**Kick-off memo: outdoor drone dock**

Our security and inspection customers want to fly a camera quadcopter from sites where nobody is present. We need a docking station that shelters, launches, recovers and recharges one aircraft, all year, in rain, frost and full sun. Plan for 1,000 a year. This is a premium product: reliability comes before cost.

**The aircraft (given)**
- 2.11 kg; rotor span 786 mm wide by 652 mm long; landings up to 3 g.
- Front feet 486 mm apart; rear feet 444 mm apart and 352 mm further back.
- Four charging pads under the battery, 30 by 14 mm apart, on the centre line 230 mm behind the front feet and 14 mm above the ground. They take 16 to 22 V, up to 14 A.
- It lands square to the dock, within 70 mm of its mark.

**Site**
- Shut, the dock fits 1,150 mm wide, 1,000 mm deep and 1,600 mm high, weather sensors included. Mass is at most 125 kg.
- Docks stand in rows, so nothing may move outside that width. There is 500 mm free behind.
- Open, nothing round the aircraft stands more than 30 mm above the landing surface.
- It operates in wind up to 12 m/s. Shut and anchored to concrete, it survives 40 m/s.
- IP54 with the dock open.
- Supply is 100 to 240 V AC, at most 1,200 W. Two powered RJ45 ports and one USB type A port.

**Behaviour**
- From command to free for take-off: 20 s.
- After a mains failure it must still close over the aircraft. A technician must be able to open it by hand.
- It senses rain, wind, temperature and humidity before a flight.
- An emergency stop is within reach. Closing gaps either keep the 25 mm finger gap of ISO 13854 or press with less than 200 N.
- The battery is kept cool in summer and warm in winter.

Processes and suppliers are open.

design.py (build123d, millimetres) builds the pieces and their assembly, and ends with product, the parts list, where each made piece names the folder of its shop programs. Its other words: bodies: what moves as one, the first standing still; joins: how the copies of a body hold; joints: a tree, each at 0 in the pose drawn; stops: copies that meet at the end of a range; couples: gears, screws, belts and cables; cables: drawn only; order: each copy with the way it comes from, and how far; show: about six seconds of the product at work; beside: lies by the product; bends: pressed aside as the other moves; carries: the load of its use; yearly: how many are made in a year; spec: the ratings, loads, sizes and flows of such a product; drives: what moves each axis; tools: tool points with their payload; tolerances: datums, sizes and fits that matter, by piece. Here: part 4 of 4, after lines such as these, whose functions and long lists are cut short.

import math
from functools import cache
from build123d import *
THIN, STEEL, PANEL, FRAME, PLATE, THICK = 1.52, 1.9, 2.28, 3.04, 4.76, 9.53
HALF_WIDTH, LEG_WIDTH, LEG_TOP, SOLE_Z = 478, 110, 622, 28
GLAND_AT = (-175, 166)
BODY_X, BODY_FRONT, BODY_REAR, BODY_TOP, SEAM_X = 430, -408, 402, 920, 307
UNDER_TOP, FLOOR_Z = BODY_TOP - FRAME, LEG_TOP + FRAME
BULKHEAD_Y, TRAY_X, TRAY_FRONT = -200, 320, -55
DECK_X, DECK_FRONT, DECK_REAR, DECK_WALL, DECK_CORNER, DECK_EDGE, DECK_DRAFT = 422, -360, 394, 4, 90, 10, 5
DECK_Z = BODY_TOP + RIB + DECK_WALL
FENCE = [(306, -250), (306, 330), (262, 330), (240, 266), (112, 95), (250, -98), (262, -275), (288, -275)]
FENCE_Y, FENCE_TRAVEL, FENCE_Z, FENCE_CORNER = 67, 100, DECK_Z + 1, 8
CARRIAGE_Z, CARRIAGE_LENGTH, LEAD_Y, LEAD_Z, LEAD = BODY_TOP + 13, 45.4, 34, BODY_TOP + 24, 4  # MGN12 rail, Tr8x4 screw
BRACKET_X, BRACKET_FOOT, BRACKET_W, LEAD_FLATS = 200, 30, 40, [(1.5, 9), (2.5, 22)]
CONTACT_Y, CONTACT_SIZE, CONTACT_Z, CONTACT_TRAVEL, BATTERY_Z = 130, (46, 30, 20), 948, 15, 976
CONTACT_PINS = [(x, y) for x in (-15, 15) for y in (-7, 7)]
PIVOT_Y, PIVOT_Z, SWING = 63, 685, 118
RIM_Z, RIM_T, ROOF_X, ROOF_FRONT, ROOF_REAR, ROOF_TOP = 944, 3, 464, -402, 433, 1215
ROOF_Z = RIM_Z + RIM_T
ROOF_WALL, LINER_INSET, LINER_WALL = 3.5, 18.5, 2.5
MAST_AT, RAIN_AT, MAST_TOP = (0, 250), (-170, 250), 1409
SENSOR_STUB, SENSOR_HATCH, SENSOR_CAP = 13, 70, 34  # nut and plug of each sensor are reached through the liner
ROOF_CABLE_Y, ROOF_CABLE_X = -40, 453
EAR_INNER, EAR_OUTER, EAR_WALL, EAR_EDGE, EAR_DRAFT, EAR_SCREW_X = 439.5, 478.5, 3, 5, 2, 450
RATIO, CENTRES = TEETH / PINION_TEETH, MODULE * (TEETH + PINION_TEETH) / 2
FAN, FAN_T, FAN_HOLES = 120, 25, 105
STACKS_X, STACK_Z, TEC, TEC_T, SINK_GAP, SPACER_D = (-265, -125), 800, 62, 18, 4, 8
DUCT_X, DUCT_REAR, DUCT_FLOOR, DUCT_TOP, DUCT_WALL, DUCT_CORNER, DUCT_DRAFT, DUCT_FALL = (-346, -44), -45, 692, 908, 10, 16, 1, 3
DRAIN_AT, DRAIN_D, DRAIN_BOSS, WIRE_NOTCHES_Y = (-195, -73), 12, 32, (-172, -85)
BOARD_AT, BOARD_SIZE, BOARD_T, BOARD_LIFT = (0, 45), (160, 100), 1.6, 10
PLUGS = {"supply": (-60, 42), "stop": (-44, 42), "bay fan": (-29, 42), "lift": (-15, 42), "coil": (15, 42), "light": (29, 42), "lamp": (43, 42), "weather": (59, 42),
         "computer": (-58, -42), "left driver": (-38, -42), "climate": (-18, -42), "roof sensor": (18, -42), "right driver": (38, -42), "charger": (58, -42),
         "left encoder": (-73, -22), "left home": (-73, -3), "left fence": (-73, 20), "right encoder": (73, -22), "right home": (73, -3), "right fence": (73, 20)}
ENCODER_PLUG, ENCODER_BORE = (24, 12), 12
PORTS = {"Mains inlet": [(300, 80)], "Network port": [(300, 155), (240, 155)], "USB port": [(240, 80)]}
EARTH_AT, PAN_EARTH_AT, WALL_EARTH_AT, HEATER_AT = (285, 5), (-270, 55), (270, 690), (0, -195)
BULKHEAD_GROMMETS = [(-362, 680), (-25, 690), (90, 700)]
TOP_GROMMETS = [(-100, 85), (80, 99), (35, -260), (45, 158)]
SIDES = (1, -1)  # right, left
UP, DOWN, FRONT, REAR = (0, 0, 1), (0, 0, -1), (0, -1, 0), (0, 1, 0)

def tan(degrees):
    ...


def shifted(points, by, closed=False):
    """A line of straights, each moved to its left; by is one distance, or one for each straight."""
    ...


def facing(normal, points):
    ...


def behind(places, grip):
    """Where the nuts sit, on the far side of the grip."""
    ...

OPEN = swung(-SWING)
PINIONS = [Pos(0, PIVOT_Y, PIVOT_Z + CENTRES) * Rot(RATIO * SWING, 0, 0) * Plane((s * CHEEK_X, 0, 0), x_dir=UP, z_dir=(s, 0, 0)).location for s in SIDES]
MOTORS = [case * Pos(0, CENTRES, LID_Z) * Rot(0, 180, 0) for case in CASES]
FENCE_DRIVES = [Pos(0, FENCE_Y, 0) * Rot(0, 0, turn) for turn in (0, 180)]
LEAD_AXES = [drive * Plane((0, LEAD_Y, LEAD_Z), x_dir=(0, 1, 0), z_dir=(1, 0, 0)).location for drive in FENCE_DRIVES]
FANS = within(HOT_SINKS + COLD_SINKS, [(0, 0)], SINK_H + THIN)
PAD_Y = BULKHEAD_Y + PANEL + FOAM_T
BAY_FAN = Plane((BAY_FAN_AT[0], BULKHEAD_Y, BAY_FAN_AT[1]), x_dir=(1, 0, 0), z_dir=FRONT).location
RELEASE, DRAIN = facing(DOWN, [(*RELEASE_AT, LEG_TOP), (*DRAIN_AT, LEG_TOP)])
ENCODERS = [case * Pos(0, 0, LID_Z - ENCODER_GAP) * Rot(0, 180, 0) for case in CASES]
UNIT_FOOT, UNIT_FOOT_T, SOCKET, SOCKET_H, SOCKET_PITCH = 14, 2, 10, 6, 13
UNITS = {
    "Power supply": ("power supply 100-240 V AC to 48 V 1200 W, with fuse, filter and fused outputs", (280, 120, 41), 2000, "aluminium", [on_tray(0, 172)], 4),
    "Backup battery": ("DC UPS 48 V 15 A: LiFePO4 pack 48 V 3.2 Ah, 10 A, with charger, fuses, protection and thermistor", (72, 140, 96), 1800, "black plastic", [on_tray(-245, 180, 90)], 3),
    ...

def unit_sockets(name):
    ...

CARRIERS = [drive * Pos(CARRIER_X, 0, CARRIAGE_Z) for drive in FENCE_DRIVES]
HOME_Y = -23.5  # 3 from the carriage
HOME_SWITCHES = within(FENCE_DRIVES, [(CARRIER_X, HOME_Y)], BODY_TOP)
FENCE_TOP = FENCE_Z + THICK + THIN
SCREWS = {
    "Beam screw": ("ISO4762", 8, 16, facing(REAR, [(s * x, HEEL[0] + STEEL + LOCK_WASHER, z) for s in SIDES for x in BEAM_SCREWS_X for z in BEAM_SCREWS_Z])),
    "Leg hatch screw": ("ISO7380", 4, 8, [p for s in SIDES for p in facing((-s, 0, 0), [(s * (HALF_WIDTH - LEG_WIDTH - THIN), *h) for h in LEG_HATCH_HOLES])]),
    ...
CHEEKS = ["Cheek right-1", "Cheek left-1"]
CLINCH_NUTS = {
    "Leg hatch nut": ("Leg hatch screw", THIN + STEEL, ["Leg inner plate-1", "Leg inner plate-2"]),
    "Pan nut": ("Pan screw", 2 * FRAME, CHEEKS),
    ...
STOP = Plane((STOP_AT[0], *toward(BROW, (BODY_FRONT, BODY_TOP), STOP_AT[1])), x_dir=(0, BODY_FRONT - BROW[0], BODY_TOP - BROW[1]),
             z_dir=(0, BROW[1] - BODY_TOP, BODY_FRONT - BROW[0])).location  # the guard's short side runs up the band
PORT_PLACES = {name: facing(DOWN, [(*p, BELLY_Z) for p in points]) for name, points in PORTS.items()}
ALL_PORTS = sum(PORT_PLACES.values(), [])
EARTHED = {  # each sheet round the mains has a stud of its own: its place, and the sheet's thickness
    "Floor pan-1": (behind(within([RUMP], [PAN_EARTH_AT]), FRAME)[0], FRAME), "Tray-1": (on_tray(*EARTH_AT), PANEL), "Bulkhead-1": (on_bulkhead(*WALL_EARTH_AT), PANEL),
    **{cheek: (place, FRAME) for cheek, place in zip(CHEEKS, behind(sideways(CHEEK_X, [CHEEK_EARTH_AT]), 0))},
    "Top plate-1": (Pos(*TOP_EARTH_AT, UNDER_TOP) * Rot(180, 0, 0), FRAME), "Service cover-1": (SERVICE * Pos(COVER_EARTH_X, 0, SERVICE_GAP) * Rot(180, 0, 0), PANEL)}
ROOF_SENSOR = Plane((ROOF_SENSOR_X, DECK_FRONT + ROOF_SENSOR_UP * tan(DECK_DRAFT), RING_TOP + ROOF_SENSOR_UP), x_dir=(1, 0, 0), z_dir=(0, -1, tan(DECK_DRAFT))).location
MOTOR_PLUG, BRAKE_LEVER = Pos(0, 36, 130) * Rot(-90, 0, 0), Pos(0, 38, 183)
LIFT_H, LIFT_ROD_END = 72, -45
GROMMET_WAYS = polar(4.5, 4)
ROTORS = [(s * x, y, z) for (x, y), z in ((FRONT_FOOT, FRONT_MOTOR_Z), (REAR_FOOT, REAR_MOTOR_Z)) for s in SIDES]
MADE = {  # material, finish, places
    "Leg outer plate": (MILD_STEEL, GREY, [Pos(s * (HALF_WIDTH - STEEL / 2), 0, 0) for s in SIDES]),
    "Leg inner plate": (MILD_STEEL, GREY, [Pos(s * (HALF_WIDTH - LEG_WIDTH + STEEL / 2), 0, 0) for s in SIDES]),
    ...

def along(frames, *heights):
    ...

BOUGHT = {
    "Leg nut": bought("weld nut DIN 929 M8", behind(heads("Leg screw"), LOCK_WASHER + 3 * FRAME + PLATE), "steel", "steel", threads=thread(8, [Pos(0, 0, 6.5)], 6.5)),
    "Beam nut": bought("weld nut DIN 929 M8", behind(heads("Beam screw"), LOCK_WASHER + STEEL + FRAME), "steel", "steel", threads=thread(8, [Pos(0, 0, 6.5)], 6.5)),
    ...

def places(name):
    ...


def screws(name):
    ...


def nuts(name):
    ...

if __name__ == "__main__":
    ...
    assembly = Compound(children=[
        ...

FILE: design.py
        *screws("Carrier screw"),  # Carrier screw
        *screws("Lead nut screw"),  # Lead nut screw
        *screws("Fence screw"),  # Fence screw
        *screws("Fence top screw"),  # Fence top screw
        *screws("Lift screw"),  # Lift screw
        *screws("Contact screw"),  # Contact screw
        *screws("Sink screw"),  # Sink screw
        *screws("Stack screw"),  # Stack screw
        *screws("Fan screw"),  # Fan screw
        *screws("Board screw"),  # Board screw
        *screws("Tray unit screw"),  # Tray unit screw
        *screws("Driver screw"),  # Driver screw
        *screws("Bulkhead unit screw"),  # Bulkhead unit screw
        *nuts("Leg hatch nut"),  # Leg hatch nut
        *nuts("Pan nut"),  # Pan nut
        *nuts("Bulkhead nut"),  # Bulkhead nut
        *nuts("Tray nut"),  # Tray nut
        *nuts("Cheek top nut"),  # Cheek top nut
        *nuts("Bulkhead top nut"),  # Bulkhead top nut
        *nuts("Rear top nut"),  # Rear top nut
        *nuts("Band nut"),  # Band nut
        *nuts("Grille top nut"),  # Grille top nut
        *nuts("Grille foot nut"),  # Grille foot nut
        *nuts("Hatch nut"),  # Hatch nut
        *nuts("Deck nut"),  # Deck nut
        *nuts("Bracket nut"),  # Bracket nut
        *nuts("Tray unit nut"),  # Tray unit nut
        *nuts("Driver nut"),  # Driver nut
        *nuts("Bulkhead unit nut"),  # Bulkhead unit nut
    ])


# ---------------------------------------------------------------- the product
def every(*names):
    return [f"{name}-{k + 1}" for name in names for k in range(len(places(name)))]


def half(side, *names):
    """The copies on the right (0) or the left (1)."""
    return [copy for name in names for n in [len(places(name)) // 2] for copy in every(name)[side * n:(side + 1) * n]]


def way(copy, sign=1, axis=UP):
    name, _, number = copy.rpartition("-")
    place = places(name)[int(number) - 1]
    return [round(sign * v, 6) for v in (place * Pos(axis)).position - place.position]


def put(copies, direction=None, travel=60, **more):
    copies = [copies] if isinstance(copies, str) else copies
    return {"put": copies, **({"from": list(direction), "travel": travel} if direction else {}), **more}


def axial(copies, travel=30, sign=1):
    """Steps for copies that go in along their own axes."""
    ways = {}
    for copy in copies:
        ways.setdefault(tuple(way(copy, sign)), []).append(copy)
    return [put(group, direction, travel) for direction, group in ways.items()]


def fasten(copies):
    return axial(copies, SCREWS[copies[0].rpartition("-")[0]][2] + 4)


def clinched(sheet):
    """The nuts that are pressed into this sheet."""
    return [copy for name, (_, _, sheets) in CLINCH_NUTS.items() if sheet in sheets for copy in (every(name) if len(sheets) == 1 else half(sheets.index(sheet), name))]


def earthing(sheet):
    """Steps for this sheet's earth stud, if it has one."""
    if sheet not in EARTHED:
        return []
    stud, washer, nut = (f"Earth {part}-{list(EARTHED).index(sheet) + 1}" for part in ("stud", "washer", "nut"))
    return [*axial([stud], 15, -1), *axial([washer], 15), *axial([nut], 15)]


def nutted(sheet, *more):
    return {"group": sheet, "steps": [put(sheet), *axial(clinched(sheet), 8), *earthing(sheet), *more]}


def group(name, *steps):
    return {"group": name, "steps": list(steps)}


HANDS = ("right", "left")
SHEETS = sorted({sheet for row in CLINCH_NUTS.values() for sheet in row[2]})
OUT, IN = [(1, 0, 0), (-1, 0, 0)], [(-1, 0, 0), (1, 0, 0)]
ROOF_UP, GRILLE_OUT = way("Roof cover-1"), way("Grille-1")
AIRCRAFT_PARTS = every(*[name for name in BOUGHT if name.startswith("Aircraft")])

joins = [[nut, sheet, "press"] for sheet in SHEETS for nut in clinched(sheet)] + [[stud, sheet, "press"] for stud, sheet in zip(every("Earth stud"), EARTHED)]
order = []
bodies = {"frame": ["Floor pan-1"], "roof": every(
    "Roof cover", "Roof liner", "Roof rim", "Roof insulation", "Roof bar", "Ear plate right", "Ear plate left", "Ear cover right", "Ear cover left", "Hub", "Output shaft",
    "Roof wheel", "Main bearing inner", "Wheel key", "Hub key", "Wheel shim", "Hub circlip", "Encoder magnet", "Hub screw", "Roof screw", "Ear screw", "Weather mast", "Rain sensor", "Sensor nut", "Sensor cap",
    "Rim socket", "Socket nut", "Hub dowel", "Roof pin", "Stop pin", "Stop buffer", "Roof magnet", "Shaft plug", "Shaft grommet")}
joints = [{"name": "roof", "type": "hinge", "on": "frame", "moves": "roof", "at": [0, PIVOT_Y, PIVOT_Z], "axis": [1, 0, 0], "range": [0, SWING]}]
couples, drives, stops = [], [], []

for k, hand in enumerate(HANDS):
    n = k + 1
    # The legs are MIG welded along their outside corners; their nuts are projection welded.
    band, saddle, cover, sole, outer, inner = f"Leg band {hand}-1", f"Leg saddle-{n}", f"Runner cover-{n}", f"Sole-{n}", f"Leg outer plate-{n}", f"Leg inner plate-{n}"
    joins += [[plate, edge, "weld"] for plate in (outer, inner) for edge in (band, cover, sole, saddle)] + [[saddle, band, "weld"], [cover, band, "weld"]]
    joins += [[nut, host, "weld"] for name, host in (("Leg nut", saddle), ("Beam nut", cover), ("Foot nut", sole)) for nut in half(k, name)]
    order += [group(f"{hand} band", put(saddle), *axial(half(k, "Leg nut")), put(band, OUT[k], 120)), group(f"{hand} runner", put(cover), *axial(half(k, "Beam nut"))),
              group(f"{hand} sole", put(sole), *axial(half(k, "Foot nut"))), nutted(inner),
              group(f"{hand} leg", put(outer), put(f"@{hand} band", IN[k], 120), put(f"@{hand} runner", IN[k], 120), put(f"@{hand} sole", DOWN, 40), put(f"@{inner}", IN[k], 30),
                    put(f"Sole grommet-{n}", DOWN, 10), put(f"Leg gland-{n}", OUT[k], 30), put(f"Gland nut-{n}", path=[[40 * IN[k][0], 0, 0], [0, -80, 60], [90 * IN[k][0], 0, 0]]), put(f"Leg hatch-{n}", IN[k], 20), *fasten(half(k, "Leg hatch screw")),
                    *[step for foot, nut in zip(half(k, "Foot"), half(k, "Foot lock nut")) for step in (put(nut, DOWN, 20), put(foot, DOWN, 70))])]

    # Roof drive
    case, lid, shaft, wheel, pinion, pin, buffer = (f"{name}-{n}" for name in ("Gear case", "Case lid", "Output shaft", "Roof wheel", "Roof pinion", "Stop pin", "Stop buffer"))
    main, main_in, small, small_in = (half(k, name) for name in ("Main bearing outer", "Main bearing inner", "Pinion bearing outer", "Pinion bearing inner"))
    plug = every("Shaft plug", "Shaft grommet")[k]
    # The pinion's bearings are pressed on at the bench; their outer rings, which stand still under the load, then slide into case and lid and are shut in between their shoulders.
    joins += [[r, host, "press"] for r, host in zip(main, (case, lid))] + [[r, shaft, "press"] for r in main_in] + [[r, pinion, "press"] for r in small_in]
    joins += [[f"Shaft seal-{n}", case, "press"], [f"Encoder magnet-{n}", shaft, "glue"], [plug, shaft, "press"], [f"Shaft gasket-{n}", case, "glue"], [pin, wheel, "press"], [buffer, pin, "press"]]
    joins += [[p, f"{host}-{n}", "press"] for name, host in (("Lid dowel", "Gear case"), ("Hub dowel", "Hub"), ("Roof pin", "Roof bar")) for p in half(k, name)]
    joins += [[stand, CHEEKS[k], "press"] for stand in half(k, "Side standoff")] + [[f"Side gasket-{n}", CHEEKS[k], "glue"]]
    bodies[f"{hand} pinion"] = [pinion, f"Roof motor shaft-{n}", *small_in]
    joints.append({"name": f"{hand} pinion", "type": "hinge", "on": "frame", "moves": f"{hand} pinion", "at": list(PINIONS[k].position), "axis": [1, 0, 0]})
    couples.append({"follows": f"{hand} pinion", "drive": "roof", "ratio": -RATIO, "between": [pinion, wheel]})
    stops += [{"joint": "roof", "at": at, "between": [buffer, case]} for at in (0, SWING)]
    order += [group(f"{hand} spindle", put(shaft), put(plug, OUT[k], 25), *[put(copy, way(copy, axis=(1, 0, 0)), 15) for copy in half(k, "Wheel key")], put(wheel, IN[k], 60), put(f"Wheel shim-{n}", IN[k], 30),
                    put(pin, OUT[k], 35), put(buffer, OUT[k], 15)),
              group(f"{hand} pinion", put(pinion), put([small[0], small_in[0]], OUT[k], 20), put([small[1], small_in[1]], IN[k], 20)),
              group(f"{hand} case", put(case), put([main[0], main_in[0]], IN[k], 60), put(half(k, "Lid dowel"), IN[k], 15)),
              # The drive is built up on its lid: the pinion comes into mesh from the side and drops into its seat, and the case goes over both shafts.
              group(f"{hand} drive", put(lid), put([main[1], main_in[1]], OUT[k], 30), put(f"@{hand} spindle", OUT[k], 30), put(f"@{hand} pinion", path=[[8 * OUT[k][0], 0, 0], [0, 0, 30]]),
                    put(f"@{hand} case", OUT[k], 120), *fasten(half(k, "Lid screw")), put(f"Shaft seal-{n}", OUT[k], 55),
                    put(f"Encoder magnet-{n}", IN[k], 20), put(half(k, "Encoder spacer"), IN[k], 20), put(f"Encoder board-{n}", IN[k], 20), *fasten(half(k, "Encoder screw"))),
              group(f"{hand} hub", put(f"Hub-{n}"), put(half(k, "Hub dowel"), OUT[k], 15)),
              nutted(CHEEKS[k], put(half(k, "Side standoff"), IN[k], 20), put(f"Side gasket-{n}", OUT[k], 20), put(f"Roof driver-{n}", IN[k], 60), *fasten(half(k, "Driver screw")))]

    # Fence drive
    lead, nut, clutch, bracket, carrier = (f"{name}-{n}" for name in ("Lead screw", "Lead nut", "Lead coupling", "Motor bracket", "Carrier"))
    blocks, outers, inners = (half(k, name) for name in ("Bearing block", "Lead bearing outer", "Lead bearing inner"))
    motor = half(k, "Fence motor", "Fence motor shaft")
    joins += [[r, b, "press"] for r, b in zip(outers, blocks)] + [[r, lead, "press"] for r in inners]
    bodies[f"{hand} fence"] = half(k, "Fence", "Fence top", "Carrier", "Carriage", "Lead nut", "Carrier screw", "Lead nut screw", "Fence screw", "Fence top screw")
    bodies[f"{hand} lead screw"] = [lead, clutch, motor[1], *inners, *half(k, "Lead set screw")]
    joints += [{"name": f"{hand} fence", "type": "slide", "on": "frame", "moves": f"{hand} fence", "at": list(CARRIERS[k].position), "axis": OUT[k], "range": [0, FENCE_TRAVEL]},
               {"name": f"{hand} lead screw", "type": "hinge", "on": "frame", "moves": f"{hand} lead screw", "at": list(LEAD_AXES[k].position), "axis": OUT[k]}]
    couples.append({"follows": f"{hand} lead screw", "drive": f"{hand} fence", "ratio": -360 / LEAD, "between": [lead, nut], "unit": True})
    drives.append({"joint": f"{hand} fence", "by": motor, "rated": 50, "peak": 110, "speed": 40})  # 0.12 N m on a lead of 4, at 35%; 0.21 at the current limit
    stops += [{"joint": f"{hand} fence", "at": at, "between": [carrier, b]} for at, b in zip((0, FENCE_TRAVEL), blocks)]
    order += [*[group(b, put(b), put([o, i], way(b, -1), 15)) for b, o, i in zip(blocks, outers, inners)],
              group(f"{hand} screw", put([lead, nut]), put(f"@{blocks[0]}", IN[k], 40), put(f"@{blocks[1]}", OUT[k], 20), put(clutch, IN[k], 20)),
              nutted(bracket, put(motor, IN[k], 25), *fasten(half(k, "Gearmotor screw")))]
    # Each motor gives 0.32 N m, through 160:1 at 80% and 4:1 at 97%, or 160 N m; its driver limits that to 130. The hardened teeth then see 970 MPa on the flank and 290 at the root,
    # and the keys 96 MPa. The gearing runs backward too: the current tells the load both ways, and with the brakes released a hand moves the roof.
    # The light ring flashes before the roof moves. It backs off at 40 N m more than the two drives have learnt (80 N at the lip). In the last 10 degrees, where ears and roof
    # near legs, beam and deck, it creeps at 4 degrees a second and backs off at a sudden rise of 12 N m (145 N at the shortest lever, 83 mm).
    # It shuts only once the charger reads the aircraft's battery on all four pins; else the fences open and the aircraft lands again.
    drives.append({"joint": "roof", "by": half(k, "Roof motor", "Roof motor shaft"), "rated": 100, "peak": 130, "speed": 18, "brake": True})

bodies["contact"] = every("Contact block", "Contact pin", "Contact screw", "Lift rod")
bodies["aircraft"] = every("Aircraft frame", "Aircraft lid", "Aircraft battery", "Aircraft gimbal", "Aircraft lens")
joints += [{"name": "contact", "type": "slide", "on": "frame", "moves": "contact", "at": [0, CONTACT_Y, CONTACT_Z], "axis": UP, "range": [-CONTACT_TRAVEL, 0]},
           {"name": "aircraft", "type": "slide", "on": "frame", "moves": "aircraft", "at": [0, CONTACT_Y, DECK_Z], "axis": UP, "range": [0, 500], "loose": True}]
drives.append({"joint": "contact", "by": ["Lift actuator-1", "Lift rod-1"], "rated": 40, "peak": 60, "speed": 10})
SPINS = {"front right rotor": 1, "front left rotor": -1, "rear right rotor": -1, "rear left rotor": 1}
for rotor, at, bell, blades in zip(SPINS, ROTORS, every("Aircraft motor"), every("Aircraft propeller")):
    bodies[rotor] = [bell, blades]
    joints.append({"name": rotor, "type": "hinge", "on": "aircraft", "moves": rotor, "at": at, "axis": UP})
stops += [{"joint": "contact", "at": at, "between": ["Lift rod-1", "Lift actuator-1"]} for at in (-CONTACT_TRAVEL, 0)]

joins += [[copy, "Tray-1", "press"] for copy in every("Board standoff")] + [[copy, "Floor pan-1", "press"] for copy in every("Service post")]
joins += [[copy, "Grille-1", "snap"] for copy in every("Pull", "Air sensor")]
joins += [[pin, "Contact block-1", "press"] for pin in every("Contact pin")]
joins += [["Bay fan-1", "Bulkhead-1", "snap"], ["Bay filter-1", "Floor pan-1", "snap"], ["Drain plug-1", "Floor pan-1", "press"], ["Cold lid-1", "Cold duct-1", "rests"]]
# Methacrylate adhesive in the roof, between light ring and deck and on the encoder magnets, contact adhesive on the cold duct, air sleeve and rod seal; the rest is self-adhesive.
# The deck comes off with its light ring once fences and deck screws are out.
joins += [[copy, "Top plate-1", "glue"] for copy in every("Ring gasket", "Light tape", "Antenna", "Fan collar", "Air sleeve", "Rod seal")]
joins += [[copy, "Deck-1", "glue"] for copy in every("Light ring", "Rim seal", "Roof sensor", "Deck heater")]
joins += [[copy, "Bulkhead-1", "glue"] for copy in every("End gasket", "Sink gasket", "Cold pad")] + [["Cold duct-1", "Cold pad-1", "glue"]]
joins += [["Service gasket-1", "Service cover-1", "glue"], ["Rear seal-1", "Floor pan-1", "glue"], *[[copy, "Bulkhead-1", "glue"] for copy in every("Bulkhead seal")]]
joins += [[f"Panel seal {hand}-1", f"Side panel {hand}-1", "glue"] for hand in HANDS]
joins += [[copy, "Roof cover-1", "glue"] for copy in every("Roof rim", "Roof insulation", "Roof bar")] + [[copy, "Roof rim-1", "glue"] for copy in every("Roof liner", "Roof magnet")]

TRAY_UNITS = every("Power supply", "Backup battery", "Computer", "Charger", "Contactor", "Converter")
order += [
    nutted("Floor pan-1", *axial(every("Service post"), 15, -1), *[put(f"@{cheek}", UP, 400) for cheek in CHEEKS], *fasten(every("Pan screw")), put(every(*PORTS), DOWN, 25), put(every("Port nut"), UP, 25),
           put("Release handle-1", DOWN, 40), put(every("Bay filter", "Bay filter mat"), DOWN, 40), put("Release nut-1", UP, 35), put("Rear seal-1", UP, 10)),
    nutted("Tray-1", put(every("Board standoff"), DOWN, 15), put(TRAY_UNITS, UP, 20), *fasten(every("Tray unit screw")),
           put("Control board-1", UP, 20), *fasten(every("Board screw"))),
    nutted("Bulkhead-1", put(every("Bulkhead grommet", "End gasket"), REAR, 15), put(every("Bulkhead seal", "Sink gasket"), FRONT, 10), put(every("Sink spacer"), FRONT, 10), put(every("Bay fan", "Bay fan mat"), FRONT, 70),
           put(every("Heat sink")[:2], FRONT, 20), *fasten(every("Sink screw")), put("Cold pad-1", REAR, 40), put(every("Cooling module"), REAR, 25),
           put(every("Heat sink")[2:], REAR, 20), *fasten(every("Stack screw")), put("Shroud-1", FRONT, 70), put("Cold shroud-1", REAR, 20), *axial(every("Fan")), *fasten(every("Fan screw")),
           put("Cold duct-1", REAR, 110), put("Cold lid-1", REAR, 40),
           put(every("Climate driver", "Breaker"), REAR, 30), *fasten(every("Bulkhead unit screw"))),
    group("contact", put("Contact block-1"), put(every("Contact pin"), UP, 30)),
    nutted("Top plate-1", put(every("Top grommet"), UP, 10), put(["Lift actuator-1", "Lift rod-1"], DOWN, 40), *fasten(every("Lift screw")), put("Rod seal-1", UP, 35), put("@contact", UP, 20), *fasten(every("Contact screw")),
           *[step for k, hand in enumerate(HANDS) for step in (
               put(half(k, "Rail", "Carriage"), UP, 20), *fasten(half(k, "Rail screw")), put(f"Carrier-{k + 1}", UP, 20), *fasten(half(k, "Carrier screw")),
               put(f"@{hand} screw", UP, 50), *fasten(half(k, "Block screw")), *fasten(half(k, "Lead nut screw")),
               put(f"@Motor bracket-{k + 1}", path=[[20 * IN[k][0], 0, 0], [0, 0, 50]]), *fasten(half(k, "Bracket screw")), *fasten(half(k, "Lead set screw")))],
           put(every("Home switch", "Antenna", "Fan collar", "Air sleeve"), UP, 20), *fasten(every("Home screw"))),
    nutted("Front band-1", *axial(["Stop guard-1"], 20), *axial(["Stop button-1"], 90), *axial(["Stop nut-1"], 55)),
    nutted("Service cover-1", *axial(every("Service gasket"), 20, -1)),
    group("rim", put("Roof rim-1"), *axial(every("Roof magnet"), 10), *axial(every("Rim socket"), 15), *axial(every("Socket nut"), 15)),
    nutted("Grille-1", put(every("Pull", "Air sensor"), GRILLE_OUT, 30)),
    group("hatch", put("Hatch-1"), put("Status lamp-1", GRILLE_OUT, 25), *axial(every("Lamp nut"), 20)),
    group("right side", put("Side panel right-1"), put("Panel seal right-1", IN[0], 130)),
    group("left side", put("Side panel left-1"), put("Panel seal left-1", IN[1], 130)),
    group("deck", put("Deck-1"), put("Rim seal-1", UP, 30), *axial(every("Roof sensor")), put("Deck heater-1", DOWN, 30), put("Light ring-1", DOWN, 30)),
    group("roof", put("Roof cover-1"), put(every("Weather mast", "Rain sensor"), ROOF_UP, 25), *axial(every("Sensor nut"), 20), put("Roof insulation-1", way("Roof cover-1", -1), 300),
          *axial(["Roof bar-1"], 30, -1), *axial(["Roof bar-2"], 30), put("Roof liner-1", way("Roof cover-1", -1), 300), put("@rim", way("Roof cover-1", -1), 30),
          *axial(every("Sensor cap"), 20)),
    put("@right leg"), put("Rear beam-1", REAR, 60), put("@left leg", FRONT, 60), put(every("Beam washer"), REAR, 15), *fasten(every("Beam screw")),
    put("@Floor pan-1", UP, 150), put(every("Leg washer"), UP, 15), *fasten(every("Leg screw")),
    *[step for k, hand in enumerate(HANDS) for step in (put(f"@{hand} drive", path=[[150 * IN[k][0], 0, 0], [0, 0, 400]]), *fasten(half(k, "Case screw")), put(f"Shaft gasket-{k + 1}", OUT[k], 50))],
    put("@Tray-1", UP, 350), *fasten(every("Tray screw")),
    *[step for k in (0, 1) for step in (put(half(k, "Roof motor", "Roof motor shaft"), path=[[45 * IN[k][0], 0, 0], [0, 0, 250]]), *axial(half(k, "Motor screw"), 220))],
    put("@Bulkhead-1", UP, 320), *fasten(every("Bulkhead screw")), put("Drain plug-1", DOWN, 25),
    put("@Top plate-1", UP, 120), *fasten(every("Cheek top screw", "Bulkhead top screw", "Rear top screw")),
    put("@Front band-1", FRONT, 80), *fasten(every("Band screw")),
    put("@right side", OUT[0], 140), put("@left side", OUT[1], 140), *axial(every("Side washer"), 10), *fasten(every("Side screw")),
    put("@Service cover-1", way("Service cover-1"), 30), *fasten(every("Service screw")),
    put("@Grille-1", FRONT, 200), *fasten(every("Grille foot screw", "Grille top screw")), put("@hatch", GRILLE_OUT, 40), *fasten(every("Hatch screw")),
    put(every("Ring gasket", "Light tape", "Deck rib", "Deck post"), UP, 70), put("@deck", UP, 60), *fasten(every("Deck screw")),
    put(every("Fence"), UP, 30), put(every("Fence top"), UP, 30), *fasten(every("Fence screw", "Fence top screw")),
    *[step for k, hand in enumerate(HANDS) for step in (
        *[put(copy, path=[[4.5 * v for v in way(copy, axis=(1, 0, 0))], [50 * OUT[k][0], 0, 0]]) for copy in half(k, "Hub key")], put(f"@{hand} hub", OUT[k], 50), put(f"Hub circlip-{k + 1}", OUT[k], 20),
        put(f"Ear plate {hand}-1", OUT[k], 60), *fasten(half(k, "Hub screw")))],
    put("@roof", way("Roof cover-1", axis=FRONT), 950), *axial(every("Roof pin"), 22), *fasten(every("Roof screw")),
    *[put(f"Ear cover {hand}-1", OUT[k], 60) for k, hand in enumerate(HANDS)], *fasten(every("Ear screw")),
    put("Network adapter-1", FRONT, 500), put(AIRCRAFT_PARTS, UP, 200),
]


# ---------------------------------------------------------------- cables
def cable(d, finish, *corners):
    """Straight runs between the corners, bent to four diameters. A corner is a point of the frame, or (body, point)."""
    on, points = zip(*[(c[0], Vector(c[1])) if isinstance(c, tuple) and len(c) == 2 else ("frame", Vector(c)) for c in corners])
    ways = [(b - a).normalized() for a, b in zip(points, points[1:])]
    through = [(on[0], points[0], ways[0])]
    for k, (before, after) in enumerate(zip(ways, ways[1:]), 1):
        room = min((points[k] - points[j]).length * (0.9 if j in (0, len(ways)) else 0.48) for j in (k - 1, k + 1))
        reach = min(room, max(4 * d * tan(before.get_angle(after) / 2), 0.4 * room if d > 6.5 else 2 * d))
        through += [(on[k], points[k] - before * reach, before), (on[k], points[k] + after * reach, after)]
    through.append((on[-1], points[-1], ways[-1]))
    return {"d": d, "finish": finish, "through": [[body, [round(v, 2) for v in p], [round(v, 4) for v in w]] for body, p, w in through]}


def lead(place, z=None, out=40):
    """From a plug along its axis: to height z if it looks up or down, else so far out."""
    start, end = place.position, (place * Pos(0, 0, out)).position
    return [start, Vector(start.X, start.Y, z) if z and abs(end.Z - start.Z) > 0.9 * out else end]


def wire(d, finish, a, b, z, *via):
    return cable(d, finish, *lead(a, z), *via, *lead(b, z)[::-1])


def socket(name, k, copy=0):
    return UNITS[name][4][copy] * Pos(*unit_sockets(name)[k], UNITS[name][1][2] + SOCKET_H)


def plug(name):
    return places("Control board")[0] * Pos(*PLUGS[name], BOARD_T)


def outlet(point, normal):
    return facing(normal, [point])[0]


def down_through(grommet, lane):
    x, y = (a + b for a, b in zip(TOP_GROMMETS[grommet], GROMMET_WAYS[lane]))
    return [(x, y, BODY_TOP + 24), (x, y, BODY_TOP - 40)]


def back_through(grommet, lane):
    x, z = (a + b for a, b in zip(BULKHEAD_GROMMETS[grommet], GROMMET_WAYS[lane]))
    return [(x, BULKHEAD_Y - 35, z), (x, BULKHEAD_Y + 45, z)]


def from_duct(notch, lane):
    return [(DUCT_X[1] + x, WIRE_NOTCHES_Y[notch] + 2.5 * (1 - 2 * lane), DUCT_TOP - 2.5) for x in (-35, 22)]


def in_roof(*points):
    return [("roof", (OPEN * Pos(p)).position) for p in points]


def to_sensor(at, side, lane=0):
    """From between cover and liner down into the cap, and up to the sensor's plug."""
    (x, y), low = at, ROOF_TOP - LINER_INSET - SENSOR_CAP + 3
    return [(x + side * 26, y + lane, SENSORS_Z), (x + side * 26, y + lane, low), (x, y + lane, low), (x, y + lane, ROOF_TOP - SENSOR_STUB)]


POWER, SIGNAL, EARTH, NETWORK = "black rubber", "grey rubber", "green rubber", "#a9dcd6 rubber"
INLET, NETWORK_A, NETWORK_B, USB = behind(ALL_PORTS[:4], 18)
PAN_STUD, TRAY_STUD, WALL_STUD, RIGHT_STUD, LEFT_STUD, TOP_STUD, COVER_STUD = along(places("Earth stud"), 12)
CAVITY = (ROOF_WALL + LINER_INSET) / 2
WALL_WAY = shifted([(ROOF_X, ROOF_Z), (452, 1182), (410, ROOF_TOP), (0, ROOF_TOP)], CAVITY)  # the roof's section at the sensors
SENSORS_Z, EAR_WAY = ROOF_TOP - CAVITY, (ROOF_X + PLATE + EAR_OUTER - EAR_WALL) / 2

# Rails
#   Mains, 100-240 V, 12 A: inlet > Breaker > Power supply; earth from the inlet to the studs of floor pan, tray, bulkhead, cheeks, top plate and service cover, and to the supply.
#   48 V, 25 A, from the Power supply: to the Climate driver (7.5 A) and the Backup battery (15 A), each through a fuse.
#   48 V backed up, from the Backup battery: to the Converter (5.5 A) and the Contactor. Without mains the Charger reads the aircraft's battery, but does not charge it; a stroke of the roof takes 0.5 of the 154 Wh.
#   48 V switched, 8 A, from the Contactor: to each Roof driver (4 A peak), or, once the roof stands, to the Charger (7 A).
#   24 V, 10 A, from the Converter: Computer (4 A with PoE) and Control board (5 A).
#   5 V, 0.2 A, from the Control board's regulator: its controller, the roof encoders and the fence motors' encoders.
#   16 to 22 V, 14 A, from the Charger, once the aircraft is centred: two pairs of contact pins.
# Loads and inputs
#   Roof motor, with its Hall sensors and brake: one hybrid cable from the Roof driver of its side, which the board commands over RS-485.
#   Roof encoders, home switches, roof-shut sensor: board inputs, a cable each. Mast and rain sensor: RS-485, through the left pivot, with M8 plugs at the roof's rim and at each sensor.
#   Fence motors (0.9 A peak) and contact lift (0.8 A): three H-bridges on the board. Bay fan, light tape, lamp, contactor coil: low-side switches.
#   Cooling modules, their four fans, the deck heater and the air sensor: Climate driver; the two modules in series, fans and heater on its 48 V, the sensor on its 5 V. Antennas and ports: Computer.
#   Stop button: one contact feeds the Contactor's coil, which cuts roof drives and charger; the other feeds the H-bridges.
#   Each pin-out on the board has a keyed plug of its own. JST VH: supply (2 poles), stop button (4). XH: switched loads (2), 24 V switches (3), roof encoders (4), fence motors (5).
#     PH: contact lift (2), RS-485 (3), weather sensors (4). Micro-Fit: the Contactor's coil alone, so that its lead fits no output that bypasses the stop button.
#   The handle under the body pulls both brakes open, with or without power.
# Air
#   Outside air: grille > hot fans > hot sinks, inside the shroud > openings in the floor pan. The two modules pump about 90 W; reversed, they heat.
#   Cold air: return opening > cold sinks > cold fans > cold duct > air sleeve > deck vents > battery > front vents and fence slots > return opening.
#     The fans take 12 W of the 90 and the duct's walls 15; the rest is left for the aircraft and the shut roof.
#   Electronics, 165 W while charging: grille > Bay fan > bay > Bay filter in the belly; 40 m3/h through both mats warm by 12 K.
cables = [
    wire(6.5, POWER, INLET, socket("Breaker", 0), 690, (250, -50, 720)), wire(6.5, POWER, socket("Breaker", 1), socket("Power supply", 3), 810),
    wire(3, EARTH, INLET * Pos(6, 0), PAN_STUD, 600), wire(3, EARTH, PAN_STUD, TRAY_STUD, 680), wire(3, EARTH, TRAY_STUD, WALL_STUD, 700),
    wire(3, EARTH, TRAY_STUD, socket("Power supply", 2), 720), wire(3, EARTH, TRAY_STUD, RIGHT_STUD, 712, (272, 125, 712)), wire(3, EARTH, RIGHT_STUD, TOP_STUD, 860),
    wire(3, EARTH, TOP_STUD, LEFT_STUD, 860), cable(3, EARTH, *lead(PAN_STUD, out=15), (265, 160, 605), (265, 160, 720), (225, 150, 790), *lead(COVER_STUD)[::-1]),
    wire(6, POWER, socket("Power supply", 1), socket("Backup battery", 0), 765), wire(6, POWER, socket("Backup battery", 1), socket("Contactor", 0), 776),
    wire(5, POWER, socket("Power supply", 0), socket("Climate driver", 0), 800), wire(5, POWER, socket("Contactor", 3), socket("Charger", 5), 735),
    wire(3, POWER, plug("coil"), socket("Contactor", 4), 725), wire(5, POWER, socket("Backup battery", 2), socket("Converter", 2), 788),
    wire(5, POWER, socket("Converter", 0), socket("Computer", 0), 722, (225, 225, 722), (-100, 120, 722)), wire(5, POWER, socket("Converter", 1), plug("supply"), 752),
    wire(3, SIGNAL, plug("computer"), socket("Computer", 6), 710), wire(3, SIGNAL, plug("charger"), socket("Charger", 0), 705),
    wire(3, SIGNAL, plug("climate"), socket("Climate driver", 1), 790),
    *[wire(5, NETWORK, port, socket("Computer", k), z) for port, k, z in ((NETWORK_A, 3, 815), (NETWORK_B, 4, 802), (USB, 5, 716))],
    wire(3, POWER, outlet((0, CONTACT_Y, UNDER_TOP - LIFT_H), DOWN), plug("lift"), 740, (0, CONTACT_Y - 20, 740)),
    wire(3, POWER, BAY_FAN * outlet((0, -FAN / 2, -35 - FAN_T / 2), FRONT), plug("bay fan"), 692),
    cable(5, POWER, *lead(behind([STOP], 48)[0], out=24), (-352, -320, 810), (-358, -253, 720), *back_through(0, 0), (-355, -45, 680), (-310, -20, 716), *lead(plug("stop"), 716)[::-1]),
    wire(3, POWER, behind(places("Status lamp"), 14)[0], plug("lamp"), 715, *back_through(2, 0)),
    wire(3, SIGNAL, behind(places("Air sensor"), 18)[0], socket("Climate driver", 2), 0, (-25, -320, 830), (-25, -270, 720), *back_through(1, 1), (-10, -90, 700)),
    cable(3, SIGNAL, *lead(ROOF_SENSOR * Rot(180, 0, 0)), *down_through(2, 0), (40, -260, 760), *back_through(2, 1), *lead(plug("roof sensor"), 704)[::-1]),
    cable(3, POWER, (60, BODY_FRONT + 13, BODY_TOP + 1.6), (60, -330, BODY_TOP + 1.6), *down_through(2, 2), (30, -260, 740), *back_through(2, 2), *lead(plug("light"), 698)[::-1]),
    cable(3, POWER, (100, HEATER_AT[1], DECK_Z - DECK_WALL - 1.2), (100, HEATER_AT[1], BODY_TOP + 24), *down_through(2, 1), (35, -255, 720), *back_through(2, 3), (110, -90, 740), *lead(socket("Climate driver", 9))[::-1]),
    # It twists in the hollow shaft, then runs up inside the ear and between cover and liner.
    cable(4, SIGNAL, *lead(plug("weather"), 708), (-270, PIVOT_Y + 25, 708), (-290, PIVOT_Y, PIVOT_Z),
          *in_roof((-EAR_WAY, PIVOT_Y, PIVOT_Z), (-EAR_WAY, PIVOT_Y, PIVOT_Z + 55), (-ROOF_CABLE_X, PIVOT_Y, PIVOT_Z + 95), (-ROOF_CABLE_X, PIVOT_Y, PIVOT_Z + 130),
                   (-ROOF_CABLE_X, ROOF_CABLE_Y, RIM_Z - 50), (-ROOF_CABLE_X, ROOF_CABLE_Y, RIM_Z - 10))),
    cable(4, SIGNAL, *in_roof((-ROOF_CABLE_X, ROOF_CABLE_Y, RIM_Z + 9), (-ROOF_CABLE_X + 1, ROOF_CABLE_Y, RIM_Z + 25), (-ROOF_CABLE_X + 5, ROOF_CABLE_Y, 1045), (-ROOF_CABLE_X + 8.5, MAST_AT[1], 1110),
                              *[(-x, MAST_AT[1], z) for x, z in WALL_WAY[1:3]], *to_sensor(RAIN_AT, -1, 3))),
    cable(4, SIGNAL, *in_roof(*to_sensor(RAIN_AT, 1, -3)[::-1], *to_sensor(MAST_AT, -1))),
    # The site's leads: mains comes up the left leg, out of its gland and over the runner.
    cable(8, POWER, *lead(PORT_PLACES["Mains inlet"][0] * Pos(0, 0, 14), 420), (330, 20, 300), (250, 40, 120), (157, -12, 5), (142, -104, 5), (80, -221, 5), (-18, -259, 5), (-78, -129, 5),
          (-179, -61, 5), (-320, -20, 5), (-352, -10, 225), (-490, -15, 228), (-522, -60, 168), (-542, *GLAND_AT), (-HALF_WIDTH + 55, *GLAND_AT), (-HALF_WIDTH + 55, GLAND_AT[0], 5)),
    cable(6.6, NETWORK, *lead(PORT_PLACES["Network port"][0] * Pos(0, 0, 14), 450), (340, 80, 300), (440, 20, 200), (560, -20, 170), (732, -185, 4), (561, -288, 4), (376, -437, 4), (249, -496, 4), (60, -640, 4)),
    cable(6.6, POWER, *lead(PORT_PLACES["Network port"][1] * Pos(0, 0, 14), 450), (300, 50, 280), (230, 110, 20), (114, 110, 20)),
]
for k, (hand, s) in enumerate(zip(HANDS, SIDES)):
    drive, fans = FENCE_DRIVES[k], [FANS[k] * outlet((30, -FAN / 2, FAN_T / 2), FRONT), FANS[k + 2] * outlet((0, FAN / 2, FAN_T / 2), REAR)]
    cables += [
        wire(5, POWER, socket("Contactor", 1 + k), socket("Roof driver", 2, k), 826), wire(6.5, POWER, MOTORS[k] * MOTOR_PLUG, socket("Roof driver", 0, k), 845),
        wire(5, POWER, MOTORS[k] * BRAKE_LEVER, behind([RELEASE], 30)[0] * Pos(3 * s, 0), 740, (s * 110, -10, 790)),
        wire(3, SIGNAL, plug(f"{hand} driver"), socket("Roof driver", 1, k), 820), wire(3, SIGNAL, ENCODERS[k] * Pos(*ENCODER_PLUG, BOARD_T), plug(f"{hand} encoder"), 732),
        cable(4, POWER, *lead(LEAD_AXES[k] * Pos(0, 0, BRACKET_X - PANEL - 64) * Rot(180, 0, 0), out=15), *down_through(1 - k, 2 * k), *lead(plug(f"{hand} fence"), 780)[::-1]),
        wire(3, SIGNAL, HOME_SWITCHES[k] * outlet((-13, 0, 7), (-1, 0, 0)), plug(f"{hand} home"), 770, (drive * Pos(130, HOME_Y, BODY_TOP + 7)).position, *down_through(1 - k, 3 - 2 * k)),
        wire(3, POWER, outlet((s * 150, -70, BODY_TOP + 6), IN[k]), socket("Computer", 2 - k), 824, *down_through(1 - k, 2 + k), (s * 85, 92, 824)),
        wire(3, POWER, fans[0], socket("Climate driver", 3 + k), 700, (-30 + 9 * k, -274, 700), *back_through(1, 2 - 2 * k), (-20, -100, 692)),
        cable(3, POWER, *lead(fans[1], 890), *from_duct(1, k), (-15, -90, 880), *lead(socket("Climate driver", 5 + k))[::-1]),
        cable(4, POWER, *lead(outlet((STACKS_X[k], PAD_Y - 4, STACK_Z + TEC / 2), UP), 872), (STACKS_X[k], WIRE_NOTCHES_Y[0], 885), *from_duct(0, k), (-10, -135, 880), *lead(socket("Climate driver", 7 + k))[::-1]),
    ]
for k, (x, y) in enumerate(CONTACT_PINS):  # each loops round behind the block, for its stroke
    side, z = math.copysign(1, x), CONTACT_Z - 2
    cables.append(cable(3, POWER, ("contact", (x + side, CONTACT_Y + y, z)), ("contact", (side * 95 - y, CONTACT_Y + y, z)), (side * 95 - y, CONTACT_Y + 35 - y / 3, z - 4),
                        *down_through(3, k), *lead(socket("Charger", 1 + k), 770)[::-1]))

FENCES_OPEN, FENCES_SHUT = ({f"{hand} fence": at for hand in HANDS} for at in (FENCE_TRAVEL, 0))
product = {
    "name": "Drone dock with rotating roof",
    "yearly": 1000,
    "pieces": {**{name: {"folder": name.lower().replace(" ", "_"), "material": material, "finish": finish} for name, (material, finish, _) in MADE.items()},
               **{name: entry for name, (entry, _) in BOUGHT.items()}},
    "bodies": bodies, "joins": joins, "joints": joints, "couples": couples, "stops": stops, "drives": drives, "cables": cables, "order": order,
    "tools": [{"on": f"Fence-{k + 1}", "at": [s * FENCE[4][0], FENCE[4][1], FENCE_TOP], "payload_kg": 2.11} for k, s in enumerate(SIDES)],  # the fences push the aircraft over the deck, and do not lift it
    # Hub and ear plate are screwed together on the bench, their dowel holes are reamed through both, and they are marked and kept as a pair.
    "tolerances": {"together": [["Hub", f"Ear plate {hand}"] for hand in HANDS]},
    "bends": [["Rim seal-1", "Roof rim-1"], ["Rim seal-1", "Roof liner-1"]],  # the shutting roof folds the seal in
    "beside": ["Network adapter-1"],
    "carries": [{"on": ["Deck-1"], "newtons": 65}],  # the aircraft, landing at 3 g
    "show": [{"move": {"contact": -CONTACT_TRAVEL, **FENCES_OPEN}, "seconds": 1},
             *[{"move": {"aircraft": height, **{rotor: 360 * turns * spin for rotor, spin in SPINS.items()}}, "seconds": 1} for height, turns in ((350, 2), (0, 4))],
             {"move": {"contact": 0, **FENCES_SHUT}, "seconds": 1}, {"move": {"roof": SWING}, "seconds": 2}, {"move": {"roof": 0}, "seconds": 2}],
    "spec": {"grams": 109000 + 2110 + 1100,  # dock, aircraft and network adapter
             "volts": 230, "watts": 1200, "ip": 54, "hot": {"Deck heater-1": 40},  # IP54 is the rating with the roof open, as drawn
             "loads": [{"on": "Roof cover-1", "newtons": 82, "way": [0, -1, 0]}]},  # wind of 12 m/s on the open roof
}
